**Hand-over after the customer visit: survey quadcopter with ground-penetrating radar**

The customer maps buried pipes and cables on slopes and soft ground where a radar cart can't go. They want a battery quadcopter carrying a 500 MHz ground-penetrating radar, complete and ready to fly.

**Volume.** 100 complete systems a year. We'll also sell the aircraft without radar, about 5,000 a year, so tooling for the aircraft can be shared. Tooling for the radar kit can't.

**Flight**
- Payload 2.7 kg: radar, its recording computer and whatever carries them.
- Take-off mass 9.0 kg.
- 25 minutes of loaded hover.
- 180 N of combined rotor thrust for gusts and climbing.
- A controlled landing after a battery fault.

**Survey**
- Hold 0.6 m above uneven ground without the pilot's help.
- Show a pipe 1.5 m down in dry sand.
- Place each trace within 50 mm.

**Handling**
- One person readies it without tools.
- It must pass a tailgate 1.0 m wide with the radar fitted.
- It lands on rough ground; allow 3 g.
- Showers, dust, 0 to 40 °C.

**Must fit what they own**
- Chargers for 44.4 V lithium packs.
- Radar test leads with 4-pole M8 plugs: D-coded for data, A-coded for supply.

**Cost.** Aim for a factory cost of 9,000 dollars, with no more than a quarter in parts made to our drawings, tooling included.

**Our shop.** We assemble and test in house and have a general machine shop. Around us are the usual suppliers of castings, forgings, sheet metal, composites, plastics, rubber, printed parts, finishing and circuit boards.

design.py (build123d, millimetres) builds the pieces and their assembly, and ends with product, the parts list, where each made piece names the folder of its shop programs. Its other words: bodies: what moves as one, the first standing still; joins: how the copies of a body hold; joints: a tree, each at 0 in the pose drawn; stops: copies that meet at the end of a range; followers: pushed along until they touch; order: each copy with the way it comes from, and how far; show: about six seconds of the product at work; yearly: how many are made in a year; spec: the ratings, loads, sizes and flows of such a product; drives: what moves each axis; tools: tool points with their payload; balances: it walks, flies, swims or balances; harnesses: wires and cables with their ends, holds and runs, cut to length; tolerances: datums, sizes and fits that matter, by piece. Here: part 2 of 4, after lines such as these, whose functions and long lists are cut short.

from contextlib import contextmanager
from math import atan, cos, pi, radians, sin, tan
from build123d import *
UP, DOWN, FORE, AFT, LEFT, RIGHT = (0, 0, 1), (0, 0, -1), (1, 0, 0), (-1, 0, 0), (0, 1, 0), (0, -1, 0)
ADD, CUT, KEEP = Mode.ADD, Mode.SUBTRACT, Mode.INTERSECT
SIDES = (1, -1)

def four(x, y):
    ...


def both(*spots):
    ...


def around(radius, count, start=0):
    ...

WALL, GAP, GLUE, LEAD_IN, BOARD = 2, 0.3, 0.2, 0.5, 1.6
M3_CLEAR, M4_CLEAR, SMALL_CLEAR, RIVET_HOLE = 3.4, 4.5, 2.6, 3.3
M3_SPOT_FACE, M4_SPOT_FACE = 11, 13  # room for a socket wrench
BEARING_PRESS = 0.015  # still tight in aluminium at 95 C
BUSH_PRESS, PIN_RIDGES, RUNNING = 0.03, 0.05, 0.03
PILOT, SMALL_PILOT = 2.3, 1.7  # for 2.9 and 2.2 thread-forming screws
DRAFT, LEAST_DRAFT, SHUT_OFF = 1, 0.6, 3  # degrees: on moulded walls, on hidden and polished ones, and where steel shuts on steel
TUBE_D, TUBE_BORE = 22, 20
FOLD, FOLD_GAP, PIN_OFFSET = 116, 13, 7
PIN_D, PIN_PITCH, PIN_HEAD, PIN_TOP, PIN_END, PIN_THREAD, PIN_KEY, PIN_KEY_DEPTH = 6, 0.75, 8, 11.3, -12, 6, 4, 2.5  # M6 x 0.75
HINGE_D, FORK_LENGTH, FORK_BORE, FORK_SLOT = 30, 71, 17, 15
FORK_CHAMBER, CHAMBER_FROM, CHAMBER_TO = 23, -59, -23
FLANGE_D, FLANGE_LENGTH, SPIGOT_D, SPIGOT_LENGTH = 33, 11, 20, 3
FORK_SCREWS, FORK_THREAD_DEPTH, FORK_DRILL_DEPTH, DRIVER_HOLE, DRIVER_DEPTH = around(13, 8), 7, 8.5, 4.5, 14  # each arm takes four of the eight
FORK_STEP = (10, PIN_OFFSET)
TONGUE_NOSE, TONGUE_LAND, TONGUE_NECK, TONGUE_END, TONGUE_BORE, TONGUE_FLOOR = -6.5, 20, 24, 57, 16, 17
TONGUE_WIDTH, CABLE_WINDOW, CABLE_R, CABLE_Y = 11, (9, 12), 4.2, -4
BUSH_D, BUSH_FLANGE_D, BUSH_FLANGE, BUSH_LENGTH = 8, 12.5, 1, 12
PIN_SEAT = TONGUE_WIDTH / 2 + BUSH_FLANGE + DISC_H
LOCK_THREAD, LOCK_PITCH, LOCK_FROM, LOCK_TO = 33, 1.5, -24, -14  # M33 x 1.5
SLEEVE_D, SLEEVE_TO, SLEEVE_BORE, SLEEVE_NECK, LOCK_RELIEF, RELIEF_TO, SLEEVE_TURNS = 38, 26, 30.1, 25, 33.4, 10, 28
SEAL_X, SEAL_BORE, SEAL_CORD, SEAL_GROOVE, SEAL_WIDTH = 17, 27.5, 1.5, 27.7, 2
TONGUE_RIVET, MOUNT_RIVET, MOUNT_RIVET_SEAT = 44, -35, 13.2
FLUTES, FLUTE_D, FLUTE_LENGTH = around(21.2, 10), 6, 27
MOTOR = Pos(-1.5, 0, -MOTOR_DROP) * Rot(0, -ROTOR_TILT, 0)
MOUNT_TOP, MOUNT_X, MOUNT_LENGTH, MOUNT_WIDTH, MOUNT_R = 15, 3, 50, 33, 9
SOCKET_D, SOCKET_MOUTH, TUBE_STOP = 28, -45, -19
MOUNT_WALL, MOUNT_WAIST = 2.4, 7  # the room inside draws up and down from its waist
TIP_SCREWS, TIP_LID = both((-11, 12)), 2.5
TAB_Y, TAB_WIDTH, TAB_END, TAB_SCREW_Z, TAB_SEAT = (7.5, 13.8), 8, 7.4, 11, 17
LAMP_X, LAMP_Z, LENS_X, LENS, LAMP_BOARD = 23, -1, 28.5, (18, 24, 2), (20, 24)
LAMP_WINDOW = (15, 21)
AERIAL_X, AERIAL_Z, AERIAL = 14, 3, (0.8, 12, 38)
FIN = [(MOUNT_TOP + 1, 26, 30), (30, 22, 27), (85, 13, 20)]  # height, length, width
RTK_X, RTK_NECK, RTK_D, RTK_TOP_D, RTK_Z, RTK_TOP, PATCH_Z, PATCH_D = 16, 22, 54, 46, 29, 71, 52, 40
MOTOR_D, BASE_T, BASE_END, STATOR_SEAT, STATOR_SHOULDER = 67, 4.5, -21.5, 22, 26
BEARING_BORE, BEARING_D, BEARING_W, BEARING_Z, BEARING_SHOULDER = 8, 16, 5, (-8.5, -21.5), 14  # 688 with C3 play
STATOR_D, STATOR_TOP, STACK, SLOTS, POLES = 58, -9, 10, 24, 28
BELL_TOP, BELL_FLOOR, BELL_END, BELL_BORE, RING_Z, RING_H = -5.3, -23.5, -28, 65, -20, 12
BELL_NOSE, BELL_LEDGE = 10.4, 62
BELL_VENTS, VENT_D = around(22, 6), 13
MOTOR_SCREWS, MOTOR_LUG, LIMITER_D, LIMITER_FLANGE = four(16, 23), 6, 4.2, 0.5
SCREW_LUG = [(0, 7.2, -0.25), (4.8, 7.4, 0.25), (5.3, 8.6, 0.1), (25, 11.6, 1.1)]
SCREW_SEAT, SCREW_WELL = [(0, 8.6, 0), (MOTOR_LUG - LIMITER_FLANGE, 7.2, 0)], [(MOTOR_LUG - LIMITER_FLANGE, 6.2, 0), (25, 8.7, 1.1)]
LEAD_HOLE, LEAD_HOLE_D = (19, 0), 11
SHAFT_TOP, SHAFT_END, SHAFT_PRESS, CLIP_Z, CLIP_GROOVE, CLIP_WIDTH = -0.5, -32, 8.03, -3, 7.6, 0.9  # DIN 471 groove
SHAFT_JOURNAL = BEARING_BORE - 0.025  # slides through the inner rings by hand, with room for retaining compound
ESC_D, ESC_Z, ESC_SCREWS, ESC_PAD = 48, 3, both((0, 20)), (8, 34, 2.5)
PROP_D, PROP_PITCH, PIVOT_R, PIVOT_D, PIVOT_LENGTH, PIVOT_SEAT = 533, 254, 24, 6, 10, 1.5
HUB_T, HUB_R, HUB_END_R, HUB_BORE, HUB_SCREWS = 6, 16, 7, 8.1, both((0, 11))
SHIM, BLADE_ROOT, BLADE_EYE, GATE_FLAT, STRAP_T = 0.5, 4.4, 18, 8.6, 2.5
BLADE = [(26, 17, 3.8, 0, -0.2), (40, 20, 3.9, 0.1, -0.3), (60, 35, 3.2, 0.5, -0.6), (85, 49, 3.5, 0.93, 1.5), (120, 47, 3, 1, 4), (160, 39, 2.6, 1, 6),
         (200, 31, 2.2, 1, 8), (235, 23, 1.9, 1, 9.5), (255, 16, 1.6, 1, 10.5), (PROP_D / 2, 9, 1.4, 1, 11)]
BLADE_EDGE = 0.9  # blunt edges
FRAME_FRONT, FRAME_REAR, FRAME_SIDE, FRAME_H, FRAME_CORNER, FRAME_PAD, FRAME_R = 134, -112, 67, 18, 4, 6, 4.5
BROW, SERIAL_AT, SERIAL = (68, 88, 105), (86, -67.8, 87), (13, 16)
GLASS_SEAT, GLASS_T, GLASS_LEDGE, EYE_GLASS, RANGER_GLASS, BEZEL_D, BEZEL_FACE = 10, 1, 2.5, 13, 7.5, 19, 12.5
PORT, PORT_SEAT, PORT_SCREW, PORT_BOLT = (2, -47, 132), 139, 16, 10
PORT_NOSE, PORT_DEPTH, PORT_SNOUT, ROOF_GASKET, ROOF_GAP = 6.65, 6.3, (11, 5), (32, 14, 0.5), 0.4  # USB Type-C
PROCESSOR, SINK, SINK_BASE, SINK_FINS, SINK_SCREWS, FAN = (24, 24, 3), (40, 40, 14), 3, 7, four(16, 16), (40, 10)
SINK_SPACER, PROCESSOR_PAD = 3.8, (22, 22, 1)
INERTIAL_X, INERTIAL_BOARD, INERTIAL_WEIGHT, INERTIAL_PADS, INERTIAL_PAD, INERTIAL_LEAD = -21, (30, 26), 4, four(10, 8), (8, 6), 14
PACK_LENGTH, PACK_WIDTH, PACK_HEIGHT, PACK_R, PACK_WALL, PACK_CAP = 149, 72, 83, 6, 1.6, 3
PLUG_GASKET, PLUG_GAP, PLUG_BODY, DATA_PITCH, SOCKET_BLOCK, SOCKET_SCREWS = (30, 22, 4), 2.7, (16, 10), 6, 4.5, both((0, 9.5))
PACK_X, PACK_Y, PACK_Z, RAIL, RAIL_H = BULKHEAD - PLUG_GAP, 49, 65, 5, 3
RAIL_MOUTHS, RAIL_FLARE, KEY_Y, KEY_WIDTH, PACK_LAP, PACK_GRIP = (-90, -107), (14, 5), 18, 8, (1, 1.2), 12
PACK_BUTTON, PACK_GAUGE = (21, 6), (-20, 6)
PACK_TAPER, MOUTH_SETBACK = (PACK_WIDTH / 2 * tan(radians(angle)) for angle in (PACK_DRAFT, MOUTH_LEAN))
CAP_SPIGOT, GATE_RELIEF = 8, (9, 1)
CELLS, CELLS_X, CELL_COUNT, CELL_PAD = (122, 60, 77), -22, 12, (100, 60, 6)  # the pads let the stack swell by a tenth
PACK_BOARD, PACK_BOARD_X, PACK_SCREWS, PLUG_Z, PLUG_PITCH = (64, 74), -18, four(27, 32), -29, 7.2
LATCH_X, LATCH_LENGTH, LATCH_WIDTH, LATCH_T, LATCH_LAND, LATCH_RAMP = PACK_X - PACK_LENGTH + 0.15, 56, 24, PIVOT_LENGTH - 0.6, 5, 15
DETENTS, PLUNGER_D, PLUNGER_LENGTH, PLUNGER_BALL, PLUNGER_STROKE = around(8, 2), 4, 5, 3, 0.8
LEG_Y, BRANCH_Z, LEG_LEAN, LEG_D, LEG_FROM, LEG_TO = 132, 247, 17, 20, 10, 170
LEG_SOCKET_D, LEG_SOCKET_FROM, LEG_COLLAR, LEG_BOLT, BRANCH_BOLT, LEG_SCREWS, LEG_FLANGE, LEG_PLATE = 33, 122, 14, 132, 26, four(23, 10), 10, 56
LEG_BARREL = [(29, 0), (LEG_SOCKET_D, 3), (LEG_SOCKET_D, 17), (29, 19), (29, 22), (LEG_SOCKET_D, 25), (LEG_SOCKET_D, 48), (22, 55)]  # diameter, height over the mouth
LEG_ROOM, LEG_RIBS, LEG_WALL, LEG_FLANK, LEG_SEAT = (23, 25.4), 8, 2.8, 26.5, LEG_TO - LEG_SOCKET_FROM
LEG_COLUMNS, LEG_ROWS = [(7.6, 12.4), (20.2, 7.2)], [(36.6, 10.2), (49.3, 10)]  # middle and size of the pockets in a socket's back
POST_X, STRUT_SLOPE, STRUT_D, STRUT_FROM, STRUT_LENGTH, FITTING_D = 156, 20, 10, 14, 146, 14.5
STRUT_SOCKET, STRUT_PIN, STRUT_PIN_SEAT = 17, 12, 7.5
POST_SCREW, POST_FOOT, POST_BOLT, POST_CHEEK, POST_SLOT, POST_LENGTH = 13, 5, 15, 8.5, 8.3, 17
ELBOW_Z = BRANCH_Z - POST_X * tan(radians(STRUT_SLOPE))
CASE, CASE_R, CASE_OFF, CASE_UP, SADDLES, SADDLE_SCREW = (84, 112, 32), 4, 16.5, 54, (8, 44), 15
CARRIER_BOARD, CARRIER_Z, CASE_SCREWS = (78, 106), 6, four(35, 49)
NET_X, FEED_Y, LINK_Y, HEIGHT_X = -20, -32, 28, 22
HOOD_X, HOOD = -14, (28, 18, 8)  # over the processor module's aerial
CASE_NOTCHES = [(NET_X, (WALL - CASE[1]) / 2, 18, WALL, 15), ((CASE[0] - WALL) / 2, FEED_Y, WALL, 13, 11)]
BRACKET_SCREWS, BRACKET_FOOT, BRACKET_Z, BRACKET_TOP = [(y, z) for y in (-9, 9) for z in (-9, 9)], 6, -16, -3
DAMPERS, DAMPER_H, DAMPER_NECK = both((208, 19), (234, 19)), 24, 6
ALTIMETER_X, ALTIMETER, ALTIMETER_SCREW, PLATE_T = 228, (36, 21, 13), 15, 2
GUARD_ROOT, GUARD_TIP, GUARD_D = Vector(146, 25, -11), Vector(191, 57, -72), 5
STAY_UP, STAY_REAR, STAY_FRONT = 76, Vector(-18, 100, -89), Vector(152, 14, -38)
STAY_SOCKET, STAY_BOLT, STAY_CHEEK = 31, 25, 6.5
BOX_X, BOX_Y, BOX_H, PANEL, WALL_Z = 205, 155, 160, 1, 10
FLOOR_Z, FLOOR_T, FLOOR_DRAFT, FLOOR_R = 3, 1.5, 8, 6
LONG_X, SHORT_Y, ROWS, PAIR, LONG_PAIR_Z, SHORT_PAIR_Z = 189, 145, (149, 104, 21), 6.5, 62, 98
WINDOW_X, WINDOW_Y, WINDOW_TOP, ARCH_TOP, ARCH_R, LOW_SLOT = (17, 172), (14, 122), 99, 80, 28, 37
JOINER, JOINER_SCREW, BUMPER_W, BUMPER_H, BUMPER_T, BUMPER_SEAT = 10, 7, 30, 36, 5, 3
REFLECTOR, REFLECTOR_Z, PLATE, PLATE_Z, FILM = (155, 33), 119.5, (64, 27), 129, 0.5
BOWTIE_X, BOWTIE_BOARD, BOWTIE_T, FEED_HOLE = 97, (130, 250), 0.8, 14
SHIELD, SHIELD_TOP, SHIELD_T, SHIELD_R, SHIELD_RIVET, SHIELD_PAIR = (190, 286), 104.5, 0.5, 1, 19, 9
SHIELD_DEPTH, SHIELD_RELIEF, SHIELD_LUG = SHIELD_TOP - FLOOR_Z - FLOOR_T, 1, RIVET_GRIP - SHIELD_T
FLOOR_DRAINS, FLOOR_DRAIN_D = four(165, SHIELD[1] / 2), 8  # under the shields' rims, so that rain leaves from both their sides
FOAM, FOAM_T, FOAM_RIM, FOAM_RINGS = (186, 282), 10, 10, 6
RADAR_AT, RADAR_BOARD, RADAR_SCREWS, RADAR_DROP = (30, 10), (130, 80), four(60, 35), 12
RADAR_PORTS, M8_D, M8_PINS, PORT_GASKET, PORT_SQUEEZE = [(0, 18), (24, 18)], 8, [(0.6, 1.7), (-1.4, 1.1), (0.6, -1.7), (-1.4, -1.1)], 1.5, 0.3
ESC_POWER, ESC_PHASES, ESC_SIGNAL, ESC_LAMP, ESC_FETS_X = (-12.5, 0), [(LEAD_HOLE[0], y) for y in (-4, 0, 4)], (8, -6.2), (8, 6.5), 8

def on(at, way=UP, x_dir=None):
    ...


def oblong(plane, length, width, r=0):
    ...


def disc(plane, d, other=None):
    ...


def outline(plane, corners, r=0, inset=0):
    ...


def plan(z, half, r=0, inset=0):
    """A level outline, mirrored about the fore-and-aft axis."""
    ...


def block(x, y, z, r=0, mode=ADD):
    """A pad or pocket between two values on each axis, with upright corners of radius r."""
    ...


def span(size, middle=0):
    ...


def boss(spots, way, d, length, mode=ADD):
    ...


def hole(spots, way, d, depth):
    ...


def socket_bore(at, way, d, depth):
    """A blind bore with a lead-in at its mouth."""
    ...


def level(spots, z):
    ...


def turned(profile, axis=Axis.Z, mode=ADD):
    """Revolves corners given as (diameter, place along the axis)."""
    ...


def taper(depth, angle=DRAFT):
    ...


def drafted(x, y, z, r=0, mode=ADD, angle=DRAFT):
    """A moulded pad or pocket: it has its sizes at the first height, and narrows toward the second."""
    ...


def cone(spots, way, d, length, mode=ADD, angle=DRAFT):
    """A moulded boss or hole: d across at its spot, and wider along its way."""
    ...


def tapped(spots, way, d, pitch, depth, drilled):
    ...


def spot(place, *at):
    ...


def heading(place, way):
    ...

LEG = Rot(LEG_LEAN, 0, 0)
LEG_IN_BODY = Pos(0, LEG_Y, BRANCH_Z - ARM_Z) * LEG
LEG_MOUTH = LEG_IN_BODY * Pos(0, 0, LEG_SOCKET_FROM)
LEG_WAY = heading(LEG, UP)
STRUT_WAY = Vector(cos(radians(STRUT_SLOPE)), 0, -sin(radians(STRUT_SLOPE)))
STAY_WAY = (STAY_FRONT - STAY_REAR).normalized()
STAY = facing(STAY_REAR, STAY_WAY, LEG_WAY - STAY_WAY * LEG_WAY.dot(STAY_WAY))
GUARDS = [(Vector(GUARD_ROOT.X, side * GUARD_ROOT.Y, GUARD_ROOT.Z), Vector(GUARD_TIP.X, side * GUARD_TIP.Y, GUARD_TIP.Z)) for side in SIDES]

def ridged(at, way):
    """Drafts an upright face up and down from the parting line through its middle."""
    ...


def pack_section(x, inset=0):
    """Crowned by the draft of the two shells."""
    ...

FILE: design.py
def make_battery_cap():
    with BuildPart() as part:
        extrude(pack_section(-PACK_CAP - MOUTH_SETBACK), PACK_CAP + MOUTH_SETBACK)
        chamfer(part.faces().sort_by(Axis.X)[-1].edges(), 1)
        extrude(outline(Plane.XY, [(-PACK_CAP, 0), *both((-PACK_CAP - 2 * MOUTH_SETBACK, PACK_WIDTH))]), PACK_HEIGHT, both=True, mode=CUT)
        block(span(2 * GATE_RELIEF[1], -PACK_CAP), span(GATE_RELIEF[0]), span(2 * PACK_HEIGHT), mode=CUT)  # room for the vestige of each shell's gate
        extrude(pack_section(-PACK_CAP - CAP_SPIGOT, PACK_WALL + GLUE / 2), CAP_SPIGOT + GATE_RELIEF[1])
        extrude(pack_section(-PACK_CAP - CAP_SPIGOT, 2 * PACK_WALL), CAP_SPIGOT + 1, mode=CUT)
        posts = [(PACK_BOARD_X + BOARD, y, z) for y, z in PACK_SCREWS]
        boss(posts, FORE, 5.5, -PACK_BOARD_X - BOARD - 1)
        hole(posts, FORE, SMALL_PILOT, 7)
        block((-PACK_CAP, 0), span(PLUG_BODY[0] + 2 * GAP), span(PLUG_BODY[1] + 2 * GAP, PLUG_Z), mode=CUT)
        for y in span(2 * KEY_Y):
            block((-PACK_CAP, 0), span(KEY_WIDTH, y), (PACK_HEIGHT / 2 - 2, PACK_HEIGHT / 2 + RAIL_H - GAP))
        hole((0, *PACK_BUTTON), AFT, 6 + 2 * GAP, PACK_CAP)
        hole((0, *PACK_GAUGE), AFT, EYE_GLASS - 2.5, PACK_CAP)
        hole((0, *PACK_GAUGE), AFT, EYE_GLASS + GAP, GLASS_T)
    return part.part


def make_cell_pad():
    with BuildPart() as part:
        block(span(CELL_PAD[0]), span(CELL_PAD[1]), (0, CELL_PAD[2]), 3)
    return part.part


def make_plug_gasket():
    length, width, thickness = PLUG_GASKET
    with BuildPart() as part:
        block(span(length), span(width), (0, thickness), 4)
        block(span(length - 10), span(width - 10), (0, thickness), 1, CUT)
    return part.part


def make_battery_latch():
    with BuildPart() as part:
        block(span(LATCH_LENGTH), span(LATCH_WIDTH), (0, LATCH_T), 4)
        chamfer(part.faces().filter_by(Axis.Z).edges(), 1)
        for side in SIDES:  # ramps that draw the packs home
            extrude(outline(Plane.YZ, [(side * LATCH_LAND / 2, 0), (side * (LATCH_LAND / 2 + 12), 0), (side * (LATCH_LAND / 2 + 12), 12 * tan(radians(LATCH_RAMP)))]), LATCH_LENGTH, both=True, mode=CUT)
        hole((0, 0, 0), UP, PIVOT_D + GAP, LATCH_T)
        for x, _ in DETENTS:
            turned([(0, 0), (2.85, 0), (0.85, 1), (0, 1)], Axis((x, 0, 0), UP), CUT)
    return part.part


def make_roof_gasket():
    with BuildPart() as part:
        add(make_plate(*ROOF_GASKET, 3, around(PORT_BOLT, 2)))
        block(span(PORT_SNOUT[0] - 2), span(PORT_SNOUT[1] - 2), (0, ROOF_GASKET[2]), 1, CUT)
    return part.part


def make_processor_pad():
    return make_plate(*PROCESSOR_PAD)


def make_inertial_weight():
    return make_plate(*INERTIAL_BOARD, INERTIAL_WEIGHT)


def make_serial_plate():
    return make_plate(*SERIAL, FILM, 1)


def sink_section():
    """A comb with two broad outer ribs that take the screws."""
    half, rib, fin = SINK[0] / 2, 7.5, 1.2
    pitch = (SINK[0] - 2 * rib + fin) / SINK_FINS
    corners = [(half, SINK[2]), (half, 0), (-half, 0), (-half, SINK[2])]
    for k in range(SINK_FINS):
        y = rib - half + k * pitch
        corners += [(y, SINK[2]), (y, SINK_BASE), (y + pitch - fin, SINK_BASE), (y + pitch - fin, SINK[2])]
    return corners


def make_heat_sink():
    with BuildPart() as part:
        extrude(outline(Plane.YZ, sink_section()), SINK[1] / 2, both=True)
        hole(level(SINK_SCREWS, 0), UP, 3, SINK[2])
    return part.part


# Arm folds
# The sleeve is a union nut: it screws onto the fork, and its cone draws the tongue's face against the fork's ears. Ears and sleeve carry the flight loads, the pin the folding.
FORK_COLLAR = [(HINGE_D - 1, FOLD_GAP), (HINGE_D, FOLD_GAP - LEAD_IN), (HINGE_D, LOCK_TO), (LOCK_THREAD, LOCK_TO - 1.5)]
FORK_WAIST = [(LOCK_THREAD, LOCK_FROM), (HINGE_D, LOCK_FROM - 4), (HINGE_D, FLANGE_LENGTH - FORK_LENGTH), (FLANGE_D, FLANGE_LENGTH - FORK_LENGTH)]
FORK_SPIGOT = [(SPIGOT_D - 0.05, -FORK_LENGTH), (SPIGOT_D - 0.05, LEAD_IN - FORK_LENGTH - SPIGOT_LENGTH), (SPIGOT_D - 1.05, -FORK_LENGTH - SPIGOT_LENGTH)]


def cone_at(d):
    """A point of the 45 degree cone that tongue and sleeve share."""
    return d, TONGUE_LAND + (HINGE_D - d) / 2


TONGUE_PROFILE = [(TUBE_BORE - GLUE - 1, TONGUE_END), (TUBE_BORE - GLUE, TONGUE_END - LEAD_IN), (TUBE_BORE - GLUE, SLEEVE_TO), (TONGUE_NECK, SLEEVE_TO), cone_at(TONGUE_NECK), cone_at(HINGE_D)]
SLEEVE_SEAT = [(LOCK_THREAD - LOCK_PITCH, RELIEF_TO + 1), (SLEEVE_BORE, FOLD_GAP + LEAD_IN), cone_at(SLEEVE_BORE), cone_at(SLEEVE_NECK)]
SLEEVE_PROFILE = [(35, LOCK_FROM), (36, LOCK_FROM + LEAD_IN), (36, -16), (SLEEVE_D, -12), (SLEEVE_D, SLEEVE_TO - 2), (SLEEVE_D - 4, SLEEVE_TO)]
PIN_PROFILE = [(PIN_D - 1, PIN_END), (PIN_D, PIN_END + LEAD_IN), (PIN_D, PIN_SEAT), (PIN_HEAD - RUNNING, PIN_SEAT), (PIN_HEAD - RUNNING, PIN_TOP - LEAD_IN), (PIN_HEAD - RUNNING - 1, PIN_TOP)]


def make_hinge_fork():
    with BuildPart() as part:
        turned([(FORK_BORE, FOLD_GAP), *FORK_COLLAR, *FORK_WAIST, (FLANGE_D, -FORK_LENGTH), *FORK_SPIGOT, (FORK_BORE, -FORK_LENGTH - SPIGOT_LENGTH)], Axis.X)
        hole((CHAMBER_FROM, 0, 0), FORE, FORK_CHAMBER, CHAMBER_TO - CHAMBER_FROM)
        block(span(2 * FOLD_GAP), span(40), span(FORK_SLOT), mode=CUT)
        block((FORK_STEP[0], FOLD_GAP), (FORK_STEP[1], 20), span(40), mode=CUT)
        hole((0, PIN_OFFSET, 0), UP, PIN_HEAD, 20)
        hole((0, PIN_OFFSET, 0), DOWN, PIN_D, 20)
        tapped([(-FORK_LENGTH, y, z) for y, z in FORK_SCREWS], FORE, 3, 0.5, FORK_THREAD_DEPTH, FORK_DRILL_DEPTH)
    return part.part


def make_hinge_tongue():
    with BuildPart() as part:
        turned([(TONGUE_BORE, TONGUE_END), *TONGUE_PROFILE, (HINGE_D, FOLD_GAP), (0, FOLD_GAP), (0, TONGUE_FLOOR), (TONGUE_BORE, TONGUE_FLOOR)], Axis.X)
        turned([(d, x) for d, ends in ((SEAL_GROOVE, 1), (HINGE_D, -1)) for x in span(SEAL_WIDTH, SEAL_X)[::ends]], Axis.X, CUT)
        boss((0, PIN_OFFSET, -TONGUE_WIDTH / 2), UP, -2 * TONGUE_NOSE, TONGUE_WIDTH)
        block((0, FOLD_GAP), span(-2 * TONGUE_NOSE, PIN_OFFSET), span(TONGUE_WIDTH))
        extrude(oblong(on((FOLD_GAP, CABLE_Y, 0), FORE, LEFT), *CABLE_WINDOW, CABLE_R), TONGUE_FLOOR - FOLD_GAP, mode=CUT)
        socket_bore((0, PIN_OFFSET, TONGUE_WIDTH / 2), DOWN, BUSH_D, TONGUE_WIDTH)
        hole((TONGUE_RIVET, 0, 0), LEFT, RIVET_HOLE, TUBE_D)
    return part.part


def make_hinge_pin():
    """Its head is the journal in one ear; its thread in the other sets the disc spring."""
    with BuildPart() as part:
        turned([(0, PIN_END), *PIN_PROFILE, (0, PIN_TOP)])
        with BuildSketch(Plane.XY.offset(PIN_TOP)):
            RegularPolygon(PIN_KEY / 2, 6, major_radius=False)
        extrude(amount=-PIN_KEY_DEPTH, mode=CUT)
    return part.part


def make_lock_sleeve():
    with BuildPart() as part:
        turned([*SLEEVE_PROFILE, (SLEEVE_NECK, SLEEVE_TO), *SLEEVE_SEAT[::-1], (LOCK_THREAD - LOCK_PITCH, RELIEF_TO), (LOCK_RELIEF, RELIEF_TO), (LOCK_RELIEF, LOCK_TO),
                (LOCK_THREAD, LOCK_TO), (LOCK_THREAD, LOCK_FROM)], Axis.X)
        hole([(SLEEVE_TO, y, z) for y, z in FLUTES], AFT, FLUTE_D, FLUTE_LENGTH)
    return part.part


# Arm tips
def mount_sections(inset):
    def neck(z, inset):
        return oblong(on((MOUNT_X, 0, z)), MOUNT_LENGTH - 2 * inset, MOUNT_WIDTH - 2 * inset, MOUNT_R - inset)

    skirt = MOTOR_D - 2 - 2 * inset
    top = [neck(MOUNT_WAIST, inset), neck(MOUNT_TOP, inset - taper(MOUNT_TOP - MOUNT_WAIST))] if inset else [neck(MOUNT_TOP, 0)]
    return [oblong(Plane(MOTOR), skirt, skirt, skirt / 2 - 0.5), oblong(Plane(MOTOR * Pos(0.75, 0, 5)), skirt - 1.5, skirt - 3, skirt / 2 - 2),
            oblong(on((1, 0, -16 - inset / 2)), 55.4 - 2 * inset, 45 - 2 * inset, 16 - inset), oblong(on((MOUNT_X, 0, -7)), 51 - 2 * inset, 35 - 2 * inset, 10 - inset), *top]


def round_motor_screws(sections, mode=CUT):
    for x, y in MOTOR_SCREWS:
        loft([disc(Plane(MOTOR * Pos(x + shift, y, z)), d) for z, d, shift in sections], ruled=True, mode=mode)


def mount_moulding():
    lamp, sill = on((LENS_X, 0, LAMP_Z), FORE, LEFT), LAMP_Z - LAMP_BOARD[1] / 2
    with BuildPart() as stop:
        boss((TUBE_STOP + 2, 0, 0), AFT, 25.6, 8)
        block((TUBE_STOP - 6, TUBE_STOP + 2), span(MOUNT_WIDTH), (-3, MOUNT_WAIST))
        ridged((TUBE_STOP + 2, 0, MOUNT_WAIST), FORE)
    with BuildPart() as hollow:
        loft(mount_sections(MOUNT_WALL), ruled=True)
        add(stop.part, mode=CUT)
        round_motor_screws(SCREW_LUG)
        cone(level(TIP_SCREWS, MOUNT_TOP), DOWN, 5.6, MOUNT_TOP - MOUNT_WAIST, CUT)
        drafted(span(3.6, AERIAL_X), span(MOUNT_WIDTH), (MOUNT_WAIST, AERIAL_Z - 2), mode=CUT)
        lamp_holder(WALL)
    with BuildPart() as part:
        loft(mount_sections(0), ruled=True)
        turned([(0, SOCKET_MOUTH), (SOCKET_D - 2, SOCKET_MOUTH), (SOCKET_D - 0.4, SOCKET_MOUTH + 2), (SOCKET_D + 0.4, -12), (0, -12)], Axis.X)
        loft([oblong(on((x, 0, -12 - depth / 2), FORE, LEFT), width, depth) for x, width, depth in ((-37.4, 2.6, 1), (-29, 2.8, 15), (-18, 3.1, 15))], ruled=True)
        drafted(span(6, AERIAL_X), span(2 * (TAB_SEAT - taper(3, LEAST_DRAFT))), (TAB_SCREW_Z + 3, 0), angle=-LEAST_DRAFT)  # the screws' pads run out downward
        round_motor_screws(SCREW_SEAT, ADD)
        cone((MOUNT_RIVET, 0, MOUNT_TOP + 0.5), DOWN, 11, 3.5)
        extrude(oblong(lamp.offset(-2.5), LENS[0] + 6, LENS[1] + 5, 4), LENS[2] + 2.5, taper=DRAFT)
        add(hollow.part, mode=CUT)
        round_motor_screws(SCREW_WELL)
        hole((MOUNT_RIVET, 0, MOUNT_RIVET_SEAT), UP, 8, 4)
        mouth = TUBE_D + GLUE / 2 + 2 * taper(TUBE_STOP - SOCKET_MOUTH, LEAST_DRAFT)
        turned([(0, SOCKET_MOUTH), (mouth + 2 * LEAD_IN, SOCKET_MOUTH), (mouth, SOCKET_MOUTH + LEAD_IN), (TUBE_D + GLUE / 2, TUBE_STOP), (0, TUBE_STOP)], Axis.X, CUT)
        hole((TUBE_STOP, 0, 0), FORE, FORK_BORE, 2.5)
        hole(level(TIP_SCREWS, MOUNT_TOP), DOWN, SMALL_PILOT, MOUNT_TOP - MOUNT_WAIST)
        extrude(oblong(lamp, *LAMP_WINDOW, 2), -3, mode=CUT)
        extrude(oblong(lamp, LENS[0] + GAP, LENS[1] + GAP, 3), LENS[2], mode=CUT)
        drafted((LAMP_X, LAMP_X + BOARD + GLUE), span(LAMP_BOARD[0] + 2 * GLUE), (sill, MOUNT_TOP), mode=CUT, angle=-LEAST_DRAFT)
        lamp_throat()
        drafted(span(AERIAL[0] + GLUE, AERIAL_X), span(AERIAL[1] + GLUE), (AERIAL_Z, MOUNT_WAIST), mode=CUT, angle=-DRAFT)
    return part.part


def lamp_holder(wall):
    """Takes the lamp board's guides out of the room in the mount."""
    drafted((LAMP_X - 2.8, LENS_X), span(LAMP_BOARD[0] + 2 * (wall + 1)), (MOUNT_WAIST, LAMP_Z - LAMP_BOARD[1] / 2 - wall), mode=CUT, angle=SHUT_OFF)


def lamp_throat():
    """Room for the lamp board's parts, between its two guides."""
    drafted((LAMP_X - 3, LAMP_X + BOARD + 1.2), span(LAMP_WINDOW[0] + GAP), (LAMP_Z - (LAMP_WINDOW[1] + GAP) / 2, MOUNT_TOP), mode=CUT, angle=-LEAST_DRAFT)


def make_motor_mount():
    """The holes for limiters, rivet and tab screws are drilled after moulding."""
    moulding = mount_moulding()
    with BuildPart() as part:
        add(moulding)
        hole([spot(MOTOR, x, y, 0) for x, y in MOTOR_SCREWS], heading(MOTOR, UP), LIMITER_D, MOTOR_LUG)
        hole((MOUNT_RIVET, 0, 0), UP, RIVET_HOLE, SOCKET_D)
        hole((AERIAL_X, -SOCKET_D, TAB_SCREW_Z), LEFT, SMALL_CLEAR, 2 * SOCKET_D)
    return part.part


def tip_lid():
    loft([oblong(on((MOUNT_X, 0, MOUNT_TOP + z)), MOUNT_LENGTH - less, MOUNT_WIDTH - less, MOUNT_R - less / 2) for z, less in ((0, 0), (TIP_LID, 2))])
    hole(level(TIP_SCREWS, MOUNT_TOP), UP, SMALL_CLEAR, TIP_LID)


def tip_tabs(top):
    for side in SIDES:
        block(span(TAB_WIDTH, AERIAL_X), [side * y for y in TAB_Y], (TAB_END, top))
    hole((AERIAL_X, -TAB_SEAT, TAB_SCREW_Z), LEFT, SMALL_PILOT, 2 * TAB_SEAT)


def make_aerial_fin():
    top, length, width = FIN[-1]
    with BuildPart() as part:
        tip_lid()
        loft([oblong(on((AERIAL_X, 0, z)), a, b, a / 3) for z, a, b in [*FIN, (top + 2, length - 3, width - 3)]], ruled=True)
        loft([oblong(on((AERIAL_X, 0, z - 1)), a - 3, b - 3, a / 3 - 1.5) for z, a, b in FIN], ruled=True, mode=CUT)
        tip_tabs(MOUNT_TOP + 9)
    return part.part


def make_rtk_neck():
    axis, spigot = Axis((RTK_X, 0, 0), UP), RTK_D - 4 - GLUE
    with BuildPart() as part:
        tip_lid()
        turned([(0, MOUNT_TOP + 1), (RTK_NECK, MOUNT_TOP + 1), (RTK_NECK, 22), (RTK_D - 6, RTK_Z - 3), (RTK_D, RTK_Z - 1), (RTK_D, RTK_Z), (spigot, RTK_Z), (spigot, RTK_Z + 4),
                (PATCH_D, PATCH_Z), (0, PATCH_Z)], axis)
        turned([(0, MOUNT_TOP), (RTK_NECK - 4, MOUNT_TOP), (RTK_NECK - 4, 23.5), (spigot - 3.5, RTK_Z - 1), (spigot - 3.5, RTK_Z + 4), (PATCH_D - 4, PATCH_Z), (0, PATCH_Z)], axis, CUT)
        tip_tabs(MOUNT_TOP + TIP_LID)
    return part.part


def make_rtk_cap():
    height = RTK_TOP - RTK_Z
    with BuildPart() as part:
        turned([(0, 0), (RTK_D, 0), (RTK_D, 4), (RTK_TOP_D, height), (0, height)])
        fillet(part.faces().sort_by(Axis.Z)[-1].edges(), 4)
        turned([(0, 0), (RTK_D - 4, 0), (RTK_D - 4, 8), (RTK_TOP_D - 3, height - 4), (RTK_TOP_D - 7, height - 1.8), (0, height - 1.8)], mode=CUT)
    return part.part


def make_plate(length, width, thickness, r=2, holes=(), d=3.2):
    """A flat piece with round corners: a lens, pad, film or bare circuit board."""
    with BuildPart() as part:
        block(span(length), span(width), (0, thickness), r)
        if holes:
            hole(level(holes, 0), UP, d, thickness)
    return part.part

def make_lamp_lens():
    return make_plate(*LENS, 3)


def make_gap_pad():
    return make_plate(*ESC_PAD)


# Motors and propellers
BASE_PROFILE = [(STATOR_SEAT - 1.05, BASE_END), (STATOR_SEAT - 0.05, BASE_END + LEAD_IN), (STATOR_SEAT - 0.05, STATOR_TOP), (STATOR_SHOULDER, STATOR_TOP),
                (STATOR_SHOULDER, -BASE_T), (MOTOR_D, -BASE_T), (MOTOR_D, -LEAD_IN), (MOTOR_D - 1, 0)]
BEARING_SEAT = BEARING_D - BEARING_PRESS
UPPER_SEAT = [(BEARING_D + 0.6, 0), (BEARING_SEAT, -0.3), (BEARING_SEAT, BEARING_Z[0]), (BEARING_SHOULDER, BEARING_Z[0])]
LOWER_SEAT = [(BEARING_D + 0.6, BASE_END), (BEARING_SEAT, BASE_END + 0.3), (BEARING_SEAT, BASE_END + BEARING_W), (BEARING_SHOULDER, BASE_END + BEARING_W)]
SHAFT_PROFILE = [(BEARING_BORE - 0.8, SHAFT_TOP), (SHAFT_JOURNAL, SHAFT_TOP - 0.4), (SHAFT_JOURNAL, BASE_END), (SHAFT_PRESS, BASE_END - LEAD_IN),
                 (SHAFT_PRESS, SHAFT_END + 0.4), (SHAFT_PRESS - 0.8, SHAFT_END)]


def make_motor_base():
    with BuildPart() as part:
        turned([*BASE_PROFILE, *UPPER_SEAT, *LOWER_SEAT[::-1]])
        hole(level(MOTOR_SCREWS + ESC_SCREWS, 0), DOWN, 3, BASE_T)
        hole((*LEAD_HOLE, 0), DOWN, LEAD_HOLE_D, BASE_T)
    return part.part


def make_motor_bell():
    with BuildPart() as part:
        turned([(BEARING_BORE, BELL_END), (MOTOR_D - 5, BELL_END), (MOTOR_D, BELL_END + 2.5), (MOTOR_D, BELL_TOP), (BELL_BORE + 0.6, BELL_TOP), (BELL_BORE, BELL_TOP - 0.3),
                (BELL_BORE, RING_Z), (BELL_LEDGE, RING_Z), (BELL_LEDGE, BELL_FLOOR), (BELL_NOSE, BELL_FLOOR), (BELL_NOSE, BASE_END), (BEARING_BORE, BASE_END)])
        hole(level(BELL_VENTS, BELL_END), UP, VENT_D, BELL_FLOOR - BELL_END)
        hole(level(HUB_SCREWS, BELL_END), UP, 3, BELL_FLOOR - BELL_END)
    return part.part


def make_motor_shaft():
    with BuildPart() as part:
        turned([(0, SHAFT_TOP), *SHAFT_PROFILE, (0, SHAFT_END)])
        turned([(CLIP_GROOVE, CLIP_Z), (10, CLIP_Z), (10, CLIP_Z + CLIP_WIDTH), (CLIP_GROOVE, CLIP_Z + CLIP_WIDTH)], mode=CUT)
    return part.part


def make_propeller_hub():
    slant = (HUB_R - HUB_END_R) / PIVOT_R
    rise = (1 - slant ** 2) ** 0.5
    flank = [(PIVOT_R + HUB_END_R * slant, HUB_END_R * rise), (HUB_R * slant, HUB_R * rise)]
    with BuildPart() as part:
        with BuildSketch():
            with BuildLine():
                for sx, sy in four(1, 1):
                    Line(*[(sx * x, sy * y) for x, y in flank])
                for s in SIDES:
                    ThreePointArc((s * flank[0][0], flank[0][1]), (s * (PIVOT_R + HUB_END_R), 0), (s * flank[0][0], -flank[0][1]))
                    ThreePointArc((flank[1][0], s * flank[1][1]), (0, s * HUB_R), (-flank[1][0], s * flank[1][1]))
            make_face()
        extrude(amount=-HUB_T)
        hole((0, 0, 0), DOWN, HUB_BORE, HUB_T)
        hole(level(HUB_SCREWS, 0), DOWN, M3_CLEAR, HUB_T)
        hole(level(around(PIVOT_R, 2), 0), DOWN, 4, HUB_T)
        hole(level(around(PIVOT_R, 2), -HUB_T), UP, PIVOT_D, PIVOT_SEAT)
    return part.part


def make_hub_strap():
    with BuildPart() as part:
        with BuildSketch():
            SlotCenterToCenter(2 * PIVOT_R, 2 * HUB_END_R)
        extrude(amount=STRAP_T)
        hole(level(around(PIVOT_R, 2), 0), UP, PIVOT_D, STRAP_T)
    return part.part


def blade_point(station, hand, along, above=0):
    """A point of a blade's section: along the chord from the leading edge (0 to 1), and above it."""
    radius, chord, _, share, rise = station
    angle, ahead = share * atan(PROP_PITCH / (2 * pi * radius)), (0.5 - 0.1 * share - along) * chord
    return Vector(radius - PIVOT_R, hand * ahead * cos(angle), rise + ahead * sin(angle) + above)


def blade_section(station, hand):
    _, chord, thick, share, _ = station
    form = [(0, 0, 0), (0.1, 0.65, 0.45), (0.33, 1, 1), (0.7, 0.6, 0.75), (1, 0, 0)]  # along, thickness, camber
    upper, lower = ([blade_point(station, hand, u, 0.035 * share * chord * camber + side * (BLADE_EDGE + (thick - BLADE_EDGE) * full) / 2) for u, full, camber in form] for side in SIDES)
    skins = [Edge.make_spline(points, parameters=[u for u, _, _ in form]) for points in (upper, lower)]
    return Face(Wire([skins[0], Edge.make_line(upper[-1], lower[-1]), skins[1], Edge.make_line(lower[0], upper[0])]))


def make_blade(hand):
    sections, half = [blade_section(station, hand) for station in BLADE], BLADE_ROOT / 2
    with BuildPart() as part:
        loft(sections)
        turned([(0, -half), (BLADE_EYE - 0.2, -half), (BLADE_EYE, 0), (BLADE_EYE - 0.2, half), (0, half)])
        block((-BLADE_EYE, -GATE_FLAT), span(BLADE_EYE), span(BLADE_ROOT), mode=CUT)
        hole((0, 0, -half), UP, PIVOT_D + 0.2, BLADE_ROOT)
    return part.part


def make_ccw_blade():
    return make_blade(1)


def make_cw_blade():
    return make_blade(-1)


# Legs, struts and what they carry
def leg_flange(inset, depth):
    """The mould opens square to the leg, so the flange's lower edge leans a little more than the leg."""
    height, sections = 2 * (FRAME_H - 1 - inset), []
    for y in (0, depth):
        side, low = taper(y, LEG_LEAN / 2), taper(y, LEG_LEAN + DRAFT)
        sections.append(oblong(on((0, FRAME_SIDE + y, (low - side) / 2), LEFT, FORE), LEG_PLATE - 2 * (inset + side), height - side - low, 5 - inset))
    loft(sections)


def socket_moulding():
    """Cored from the back, and ribbed round the leg."""
    def inward(x, y, z):
        return on(spot(LEG_MOUTH, x, y, z), heading(LEG, RIGHT), FORE)

    def flank(depth):
        more = 0.1 + taper(depth, SHUT_OFF)
        half = [(d / 2 + more, z + more) for d, z in [(LEG_SOCKET_D, LEG_FLANK), *LEG_BARREL[-2:]]]
        return outline(inward(0, -depth, 0), half + [(-x, z) for x, z in half[::-1]])

    axis, top, shell = Axis(LEG_MOUTH.position, LEG_WAY), LEG_BARREL[-1][1], LEG_SOCKET_D - 4.4
    with BuildPart() as pockets:
        leg_flange(LEG_WALL, LEG_FLANGE - 3.5)
        extrude(oblong(inward(0, -6, 39), LEG_SOCKET_D - 4, 18, LEG_WALL / 2), 20, taper=-DRAFT)
        cells = [oblong(inward(side * x, -5, z), width, height, LEG_WALL / 2).face() for side in SIDES for x, width in LEG_COLUMNS for z, height in LEG_ROWS]
        extrude(cells, 20, taper=-DRAFT, mode=KEEP)
        turned([(0, 0), (shell, 0), (shell, LEG_SEAT + 1), (LEG_D, top - 1), (0, top - 1)], axis, CUT)
    with BuildPart() as room:
        extrude(oblong(Plane(LEG_MOUTH), *LEG_ROOM, 11), LEG_SEAT, taper=LEAST_DRAFT)
        for k in range(LEG_RIBS // 2):
            extrude(oblong(Plane(LEG_MOUTH * Rot(0, 0, 360 * k / LEG_RIBS)), LEG_SOCKET_D, WALL), LEG_SEAT, taper=-LEAST_DRAFT, mode=CUT)
        turned([(0, 0), (LEG_D + GLUE + 2 * LEAD_IN, 0), (LEG_D - GLUE, LEAD_IN + GLUE), (LEG_D - GLUE - 2 * taper(LEG_SEAT, LEAST_DRAFT), LEG_SEAT),
                (LEG_D - 2.4, LEG_SEAT), (LEG_D - 3, LEG_SEAT + 4), (0, LEG_SEAT + 4)], axis)
    with BuildPart() as part:
        turned([(0, 0), *LEG_BARREL, (0, top)], axis)
        loft([flank(0), flank(25)])  # straight flanks join barrel and flange
        split(bisect_by=Plane(LEG_MOUTH * Pos(0, 0, top - GLUE) * Rot(-LEAST_DRAFT, 0, 0)), keep=Keep.BOTTOM)
        leg_flange(0, LEG_FLANGE)
        block(span(LEG_PLATE - 2 * GAP), (FRAME_SIDE, LEG_Y), span(100), mode=KEEP)
        add([pockets.part, room.part], mode=CUT)
        for side, hand in four(1, 1):  # flats for the bolt's head and nut
            extrude(oblong(inward(side * (LEG_COLLAR + 2), 0, LEG_BOLT - LEG_SOCKET_FROM), 4, M4_SPOT_FACE), hand * 10, taper=-LEAST_DRAFT, mode=CUT)
    return part.part


def make_leg_socket():
    """The ribs are bored true after moulding, and the screws' holes drilled."""
    moulding = socket_moulding()
    with BuildPart() as part:
        add(moulding)
        hole(LEG_MOUTH.position, LEG_WAY, LEG_D + GLUE, LEG_SEAT)
        hole([(x, FRAME_SIDE, z) for x, z in LEG_SCREWS], LEFT, M3_CLEAR, LEG_FLANGE)
        hole(spot(LEG_IN_BODY, -20, 0, LEG_BOLT), FORE, M4_CLEAR, 40)
    return part.part


def strut_pin(at):
    """The cross hole, for a screw from the outer side, that clocks a strut in its socket."""
    seat = at + Vector(0, STRUT_PIN_SEAT, 0)
    hole(seat, LEFT, 6.5, 8)
    hole(seat, RIGHT, PILOT, STRUT_PIN_SEAT + STRUT_SOCKET)


def make_leg_branch():
    ways = [Vector(side * STRUT_WAY.X, 0, STRUT_WAY.Z) for side in SIDES]
    with BuildPart() as part:
        loft([oblong(Plane(LEG).offset(z), a, b, b / 2 - 0.5) for z, a, b in ((-10, 24, 16), (-3, 40, 25), (4, 40, 26), (26, 27, 26), (46, 25, 25))], ruled=True)
        for way in ways:
            turned([(0, 4), (STRUT_SOCKET, 4), (STRUT_SOCKET, 30), (FITTING_D, 34), (0, 34)], Axis((0, 0, 0), way))
        boss(spot(LEG, -LEG_COLLAR, 0, BRANCH_BOLT), FORE, 11, 2 * LEG_COLLAR)
        for way in ways:
            socket_bore(way * 34, -way, STRUT_D + GLUE, 34 - STRUT_FROM)
            strut_pin(way * (STRUT_FROM + STRUT_PIN))
        socket_bore(LEG_WAY * 46, -LEG_WAY, LEG_D + GLUE, 46 - LEG_FROM)
        hole(spot(LEG, -20, 0, BRANCH_BOLT), FORE, 4.2, 40)
        for side in SIDES:
            hole(spot(LEG, side * LEG_COLLAR, 0, BRANCH_BOLT), (side, 0, 0), M4_SPOT_FACE, 6)
    return part.part


def make_strut_elbow():
    bolt, seat = BOX_H + POST_BOLT - ELBOW_Z, POST_X / STRUT_WAY.X - STRUT_FROM - STRUT_LENGTH
    pin = STRUT_WAY * -(seat + STRUT_PIN)
    with BuildPart() as part:
        turned([(0, bolt + 7.5), (STRUT_SOCKET + 1, bolt + 7.5), (STRUT_SOCKET + 1, 6), (12, 9.5), (0, 9.5)])
        boss((0, 0, 0), -STRUT_WAY, STRUT_SOCKET, 26)
        block(span(40), span(40), (bolt, bolt + 7.5), mode=CUT)
        extrude(oblong(on((0, 0, bolt + 5), LEFT, FORE), 15, 23, 6), (POST_SLOT - GAP) / 2, both=True)
        socket_bore(STRUT_WAY * -26, STRUT_WAY, STRUT_D + GLUE, 26 - seat)
        hole((0, -10, bolt), LEFT, 4.2, 20)
        hole(pin - Vector(0, 10, 0), LEFT, PILOT, 20)
        for side in SIDES:
            hole(pin + Vector(0, side * STRUT_PIN_SEAT, 0), (0, side, 0), 6.5, 2)
    return part.part


def make_lid_post():
    with BuildPart() as part:
        block(span(POST_LENGTH), span(2 * POST_CHEEK), (0, POST_BOLT + 7), 2)
        block(span(POST_LENGTH), span(POST_SLOT), (POST_BOLT - 6.5, POST_BOLT + 7), mode=CUT)
        chamfer(part.faces().filter_by(Axis.Z).group_by(Axis.Z)[-1].edges(), LEAD_IN)
        block(span(2 * POST_SCREW + 10), span(2 * POST_CHEEK + 2), (0, POST_FOOT), 5)
        hole((0, -10, POST_BOLT), LEFT, 4.2, 20)
        hole(level(around(POST_SCREW, 2), 0), UP, M3_CLEAR, POST_FOOT)
    return part.part


def make_computer_case():
    length, width, height = CASE
    top = CARRIER_Z + BOARD
    with BuildPart() as part:
        block(span(length), span(width), (0, height - WALL), CASE_R)
        chamfer(part.faces().sort_by(Axis.Z)[0].edges(), 1)
        loft([oblong(on((HOOD_X, width / 2 + y, height / 2), LEFT, FORE), HOOD[0] - less, HOOD[1] - less, 4) for y, less in ((0, 0), (HOOD[2], 6))])
        block(span(length - 2 * WALL), span(width - 2 * WALL), (WALL, height), CASE_R - WALL, CUT)
        extrude(oblong(on((HOOD_X, width / 2 - WALL, height / 2), LEFT, FORE), HOOD[0] - 9, HOOD[1] - 9, 2), HOOD[2], mode=CUT)
        boss(level(CASE_SCREWS, WALL), UP, 7, CARRIER_Z - WALL)
        hole(level(CASE_SCREWS, 0), UP, M3_CLEAR, CARRIER_Z)
        for y in SADDLES:
            block(span(2 * SADDLE_SCREW + 9), span(10, y), (0.5 - CASE_OFF, 0), 2)
            hole([(x, y, 0.5 - CASE_OFF) for x in span(2 * SADDLE_SCREW)], UP, PILOT, 10)
        hole((0, -width / 2, -CASE_OFF), LEFT, LEG_D, width)
        for x, y, along, across, _ in CASE_NOTCHES:
            block(span(along, x), span(across, y), (top - 1, height), mode=CUT)
        block(span(8, length / 2), span(13, LINK_Y), (top - 1.5, top + 6), mode=CUT)
        block(span(11, HEIGHT_X), span(8, width / 2), (top - 1.5, top + 6), mode=CUT)
    return part.part


def make_computer_lid():
    length, width, height = CASE
    with BuildPart() as part:
        block(span(length), span(width), (height - WALL, height), CASE_R)
        chamfer(part.faces().sort_by(Axis.Z)[-1].edges(), 1)
        block(span(length - 4.6), span(width - 4.6), (height - 4, height - WALL), 2)
        block(span(length - 8), span(width - 8), (height - 4, height - WALL), 1, CUT)
        for x, y, along, across, above in CASE_NOTCHES:
            block(span(along - GAP, x), span(across - GAP, y), (CARRIER_Z + BOARD + above, height - WALL))
        boss(level(CASE_SCREWS, CARRIER_Z + BOARD), UP, 7, height - WALL - CARRIER_Z - BOARD)
        hole(level(CASE_SCREWS, CARRIER_Z + BOARD), UP, PILOT, 10)
        turned([(8, height), (9, height - 0.8), (13, height - 0.8), (14, height)], Axis((16, -5, 0), UP), CUT)
    return part.part


def make_saddle_cap():
    with BuildPart() as part:
        boss((0, -5, 0), LEFT, LEG_D + 5, 10)
        block(span(40), span(10), (-0.5, 20), mode=CUT)
        block(span(2 * SADDLE_SCREW + 9), span(10), (-4.5, -0.5), 2)
        hole((0, -5, 0), LEFT, LEG_D, 10)
        hole(level(around(SADDLE_SCREW, 2), 0), DOWN, M3_CLEAR, 5)
    return part.part


def make_nose_bracket():
    foot, (rear, side_y), front = FRAME_FRONT + BRACKET_FOOT, DAMPERS[0], DAMPERS[2][0]
    with BuildPart() as part:
        extrude(oblong(Plane.YZ.offset(FRAME_FRONT), 62, 34, 5), BRACKET_FOOT)
        extrude(plan(BRACKET_Z, [(front + 10, side_y + 10), (rear - 16, side_y + 10)], 8), BRACKET_TOP - BRACKET_Z)
        for side in SIDES:
            block((foot, rear - 10), span(5, side * 17), (BRACKET_Z, 1))
        extrude(plan(BRACKET_Z + PLATE_T, [(front + 8, side_y + 8), (rear - 9, side_y + 8)], 6), 30, mode=CUT)
        block((rear - 3, front + 3), span(20), (BRACKET_Z, 0), 5, CUT)
        hole(level(DAMPERS, BRACKET_Z), UP, DAMPER_NECK, PLATE_T)
        hole([(FRAME_FRONT, y, z) for y, z in BRACKET_SCREWS], FORE, M3_CLEAR, BRACKET_FOOT)
        block((foot - 0.5, foot + 10), (13, 22), (STAY_FRONT.Z, -7), 2)
        boss(STAY_FRONT + STAY_WAY * 2, -STAY_WAY, FITTING_D, 18)
        for root, tip in GUARDS:
            way = (tip - root).normalized()
            boss(root - way * 9, way, 12, 23)
        for root, tip in GUARDS:
            way = (tip - root).normalized()
            socket_bore(root + way * 14, -way, GUARD_D + GLUE, 14)
        socket_bore(STAY_FRONT - STAY_WAY * 16, STAY_WAY, STRUT_D + GAP, 16)
        hole(STAY_FRONT - STAY_WAY * 16, -STAY_WAY, STRUT_D + 1, 6)
    return part.part


def make_guard_tip():
    with BuildPart() as part:
        turned([(0, -10), (8, -10), (12, -5), (12, 3), (8, 6), (0, 6)])
        socket_bore((0, 0, -10), UP, GUARD_D + GLUE, 10)
    return part.part


def make_stay_collar():
    foot = spot(LEG_IN_BODY, 0, 0, STAY_UP - 10)
    with BuildPart() as part:
        boss(foot, LEG_WAY, LEG_D + 8, 24)
        boss(STAY_REAR + STAY_WAY * 2, STAY_WAY, FITTING_D + 1.5, STAY_SOCKET)
        socket_bore(foot, LEG_WAY, LEG_D + GLUE, 24)
        socket_bore(STAY_REAR + STAY_WAY * 2, STAY_WAY, STRUT_D + GAP, STAY_SOCKET)
        hole(spot(STAY, -STAY_CHEEK, 0, STAY_BOLT), heading(STAY, FORE), 3.2, 2 * STAY_CHEEK)
        for side in SIDES:
            hole(spot(STAY, side * STAY_CHEEK, 0, STAY_BOLT), heading(STAY, (side, 0, 0)), M3_SPOT_FACE, 2)
    return part.part


def make_altimeter_plate():
    with BuildPart() as part:
        block((DAMPERS[0][0] - 7, ALTIMETER_X + ALTIMETER_SCREW + 5), span(2 * DAMPERS[0][1] + 14), (0, PLATE_T), 6)
        hole(level(DAMPERS, 0), UP, DAMPER_NECK, PLATE_T)
        block(span(22, ALTIMETER_X), span(13), (0, PLATE_T), 4, CUT)
        hole([(x, 0, 0) for x in span(2 * ALTIMETER_SCREW, ALTIMETER_X)], UP, M3_CLEAR, PLATE_T)
    return part.part


# Radar
POSTS = four(POST_X, LEG_Y)
POST_SCREWS = [(x + side * POST_SCREW, y) for x, y in POSTS for side in SIDES]
EDGE_SCREWS = four(SHIELD_PAIR, BOX_Y - JOINER_SCREW) + four(BOX_X - JOINER_SCREW, SHIELD_PAIR)
FLOOR_SCREWS = both((0, BOX_Y - JOINER_SCREW)) + around(BOX_X - JOINER_SCREW, 2) + four(LONG_X - 8, BOX_Y - JOINER_SCREW)
LID_UNDER, FLOOR_TOP = BOX_H - PANEL, FLOOR_Z + FLOOR_T
SHIELD_RIVETS = both((SHIELD_PAIR - BOWTIE_X, BOX_Y - SHIELD_RIVET)) + [(BOX_X - SHIELD_RIVET - BOWTIE_X, 0)]


def wall_screws(end, pair_z):
    return [(u, z) for u in (-end, end) for z in ROWS] + [(0, ROWS[0]), (0, ROWS[2]), (-PAIR, pair_z), (PAIR, pair_z)]


def horned_slot(a, b, z, depth, horn):
    """A slot with one straight edge at z, whose ends flare toward the panel's middle."""
    extrude(outline(Plane.XY, [(a, z), (b, z), (b, z + depth + horn), (b - abs(horn), z + depth), (a + abs(horn), z + depth), (a, z + depth + horn)], 1.5), PANEL, mode=CUT)


def make_long_wall():
    with BuildPart() as part:
        block(span(2 * BOX_X), (WALL_Z, LID_UNDER), (0, PANEL), 1)
        for a, b in (WINDOW_X, (-WINDOW_X[1], -WINDOW_X[0])):
            horned_slot(a, b, WINDOW_TOP, -6, -13)
            with BuildSketch() as arch:
                with Locations(((a + b) / 2, WALL_Z + 5)):
                    Rectangle(b - a, ARCH_TOP - WALL_Z - 5, align=(Align.CENTER, Align.MIN))
                fillet(arch.vertices().group_by(Axis.Y)[-1], ARCH_R)
                fillet(arch.vertices().group_by(Axis.Y)[0], 2)
            extrude(amount=PANEL, mode=CUT)
        hole(level(wall_screws(LONG_X, LONG_PAIR_Z), 0), UP, M3_CLEAR, PANEL)
    return part.part


def make_short_wall():
    with BuildPart() as part:
        block(span(2 * (BOX_Y - PANEL) - GAP), (WALL_Z, LID_UNDER), (0, PANEL), 1)
        for a, b in (WINDOW_Y, (-WINDOW_Y[1], -WINDOW_Y[0])):
            horned_slot(a, b, WINDOW_TOP, -11, -11)
            horned_slot(a, b, LOW_SLOT, 11, 11)
        hole(level(wall_screws(SHORT_Y, SHORT_PAIR_Z), 0), UP, M3_CLEAR, PANEL)
    return part.part


def make_radar_lid():
    with BuildPart() as part:
        block(span(2 * BOX_X), span(2 * BOX_Y), (0, PANEL), 2)
        hole(level(POST_SCREWS + EDGE_SCREWS, 0), UP, M3_CLEAR, PANEL)
        hole([(RADAR_AT[0] + x, RADAR_AT[1] + y, 0) for x, y in RADAR_SCREWS], UP, 4.2, PANEL)  # self-clinching standoffs
        hole([(RADAR_AT[0] + x, RADAR_AT[1] + y, 0) for x, y in RADAR_PORTS], UP, M8_D + GAP, PANEL)
    return part.part


def make_port_gasket():
    """Squeezed between a socket's shoulder and the lid."""
    return make_plate(13, 13, PORT_GASKET, 5, [(0, 0)], M8_D + GAP)


def floor_form(inset, top):
    """The floor tray's outside or inside, up to a height."""
    def section(z):
        less = 2 * inset + 2 * (WALL_Z - z) * tan(radians(FLOOR_DRAFT))
        return oblong(Plane.XY.offset(z), 2 * BOX_X - less, 2 * BOX_Y - less, FLOOR_R + 1 - less / 2)

    with BuildPart() as part:
        loft([section(FLOOR_Z + inset), section(top)])
        fillet(part.faces().sort_by(Axis.Z)[0].edges(), 3 - inset)
    return part.part


def make_radar_floor():
    skin, room = floor_form(0, WALL_Z - GLUE), floor_form(FLOOR_T, WALL_Z + 1)
    with BuildPart() as part:
        add(skin)
        add(room, mode=CUT)
        hole(level(FLOOR_SCREWS, FLOOR_Z), UP, M3_CLEAR, FLOOR_T)
        hole(level(FLOOR_DRAINS, FLOOR_Z), UP, FLOOR_DRAIN_D, FLOOR_T)
    return part.part


def make_corner_joiner(hand):
    """Origin on the box's upright corner; the long wall runs along -x."""
    def y(*values):
        return tuple(hand * (v - BOX_Y) for v in values)

    foot = LONG_X - 8 - BOX_X
    with BuildPart() as part:
        block((-28, -PANEL), y(BOX_Y - PANEL, BOX_Y - PANEL - WALL), (WALL_Z + GAP, LID_UNDER))
        block((-PANEL - WALL, -PANEL), y(BOX_Y - PANEL, SHORT_Y - 6), (WALL_Z + GAP, LID_UNDER))
        block(span(8, foot), y(BOX_Y - 4, BOX_Y - JOINER - 1), (FLOOR_TOP, 16))
        block(span(3, foot), y(BOX_Y - 2, BOX_Y - JOINER - 1), (WALL_Z + GAP, LID_UNDER))
        block((POST_X - POST_SCREW - 5 - BOX_X, -PANEL), y(BOX_Y - PANEL, LEG_Y - 6), (LID_UNDER - 3, LID_UNDER))
        for x in span(2 * POST_SCREW, POST_X - BOX_X):
            seat, corner = Vector(x, *y(LEG_Y), LID_UNDER), Vector(foot, *y(BOX_Y - 4), LID_UNDER)
            web = Plane(corner, x_dir=seat - corner, z_dir=(seat - corner).cross(Vector(UP)))
            extrude(outline(web, [(0, 0), ((seat - corner).length, 0), ((seat - corner).length, -10), (0, -42)]), 1.2, both=True)
            boss(seat, DOWN, 8, 11)
            hole(seat, DOWN, PILOT, 11)
        for spots, way in (([(LONG_X - BOX_X, -hand * PANEL, z) for z in ROWS], (0, -hand, 0)), ([(-PANEL, *y(SHORT_Y), z) for z in ROWS], AFT)):
            boss(spots, way, 8, JOINER)
            hole(spots, way, PILOT, JOINER)
        hole((foot, *y(BOX_Y - JOINER_SCREW), FLOOR_TOP), UP, PILOT, 9)
    return part.part


def make_left_corner_joiner():
    return make_corner_joiner(1)


def make_right_corner_joiner():
    return make_corner_joiner(-1)


def make_middle_joiner(pair_z, rivets):
    """Origin on the wall's outer face; the box lies toward -y."""
    seats = [(u, -PANEL, z) for u, z in wall_screws(0, pair_z)[-4:]]
    with BuildPart() as part:
        block(span(24), (-PANEL - WALL, -PANEL), (WALL_Z + GAP, LID_UNDER))
        block(span(2.4), (-PANEL - JOINER, -PANEL), (WALL_Z + GAP, LID_UNDER))
        block(span(8), (-PANEL - JOINER, -4), (FLOOR_TOP, ROWS[2]))
        block(span(26), (-PANEL - JOINER, -PANEL), (ROWS[0], LID_UNDER))
        block(span(26), (-SHIELD_RIVET - 4, -PANEL), (SHIELD_TOP, SHIELD_TOP + SHIELD_LUG))
        boss(seats, RIGHT, 7.6, JOINER)
        hole(seats, RIGHT, PILOT, JOINER)
        hole((0, -JOINER_SCREW, FLOOR_TOP), UP, PILOT, 9)
        hole([(u, -JOINER_SCREW, LID_UNDER) for u in span(2 * SHIELD_PAIR)], DOWN, PILOT, JOINER)
        hole([(u, -SHIELD_RIVET, SHIELD_TOP) for u in rivets], UP, RIVET_HOLE, SHIELD_LUG)
    return part.part


def make_side_joiner():
    return make_middle_joiner(LONG_PAIR_Z, span(2 * SHIELD_PAIR))


def make_end_joiner():
    return make_middle_joiner(SHORT_PAIR_Z, [0])


def bumper_seats(spots, way):
    hole(spots, way, M3_CLEAR, BUMPER_T)
    hole([Vector(at) + Vector(way) * BUMPER_SEAT for at in spots], way, 6.5, BUMPER_T)


def make_middle_bumper():
    with BuildPart() as part:
        block(span(BUMPER_W), (-3.5, BUMPER_T), (0, BUMPER_H))
        fillet(part.edges().filter_by(Axis.Y).group_by(Axis.Z)[0], 9)
        fillet(part.edges().filter_by(Axis.Y).group_by(Axis.Z)[-1], 4)
        fillet(part.faces().sort_by(Axis.Y)[-1].edges(), 2.5)
        block(span(BUMPER_W), (-5, 0), (FLOOR_Z, BUMPER_H), mode=CUT)
        bumper_seats([(0, 0, ROWS[2])], LEFT)
    return part.part


def make_corner_bumper(hand):
    with BuildPart() as part:
        block((BUMPER_T - BUMPER_W - 4, BUMPER_T), (-hand * 20, hand * BUMPER_T), (0, BUMPER_H), 5)
        fillet(part.faces().filter_by(Axis.Z).edges(), 3)
        block((-40, 0), (-hand * 40, 0), (FLOOR_Z, BUMPER_H), mode=CUT)
        block((-40, -19), (-hand * 40, -hand * 3), (0, FLOOR_Z), mode=CUT)
        bumper_seats([(LONG_X - BOX_X, 0, ROWS[2])], (0, hand, 0))
        bumper_seats([(0, hand * (SHORT_Y - BOX_Y), ROWS[2])], FORE)
    return part.part


def make_left_corner_bumper():
    return make_corner_bumper(1)


def make_right_corner_bumper():
    return make_corner_bumper(-1)


def make_antenna_shield():
    """A folded pan, open downward; origin under its top."""
    depth, bend = SHIELD_DEPTH, SHIELD_R + SHIELD_T
    with BuildPart() as part:
        for plane, across, along in ((Plane.XZ, *SHIELD), (Plane.YZ, *SHIELD[::-1])):
            with BuildSketch(plane):
                with Locations((0, SHIELD_T - depth)):
                    RectangleRounded(across, 2 * depth, bend)
                    RectangleRounded(across - 2 * SHIELD_T, 2 * (depth - SHIELD_T), SHIELD_R, mode=CUT)
                    Rectangle(across, depth, align=(Align.CENTER, Align.MAX), mode=CUT)
            extrude(amount=along / 2 - bend - SHIELD_RELIEF, both=True)
        hole((0, 0, 0), UP, FEED_HOLE, SHIELD_T)
        hole(level(SHIELD_RIVETS, 0), UP, RIVET_HOLE, SHIELD_T)
    return part.part


def make_absorber_slab():
    return make_plate(*FOAM, FOAM_T, 3, [(0, 0)], FEED_HOLE + 6)


def make_absorber_ring():
    with BuildPart() as part:
        block(span(FOAM[0]), span(FOAM[1]), (0, FOAM_T), 3)
        block(span(FOAM[0] - 2 * FOAM_RIM), span(FOAM[1] - 2 * FOAM_RIM), (0, FOAM_T), 3, CUT)
    return part.part


def make_reflector():
    return make_plate(*REFLECTOR, FILM)


def make_rating_plate():
    return make_plate(*PLATE, FILM)


# Circuit boards
def make_speed_controller():
    with BuildPart() as part:
        boss((0, 0, 0), UP, ESC_D, BOARD)
        hole(level(ESC_SCREWS, 0), UP, 3.2, BOARD)
        hole(level(ESC_PHASES, 0), UP, 1.6, BOARD)
    return part.part


def make_lamp_board():
    return make_plate(*LAMP_BOARD, BOARD, 1)
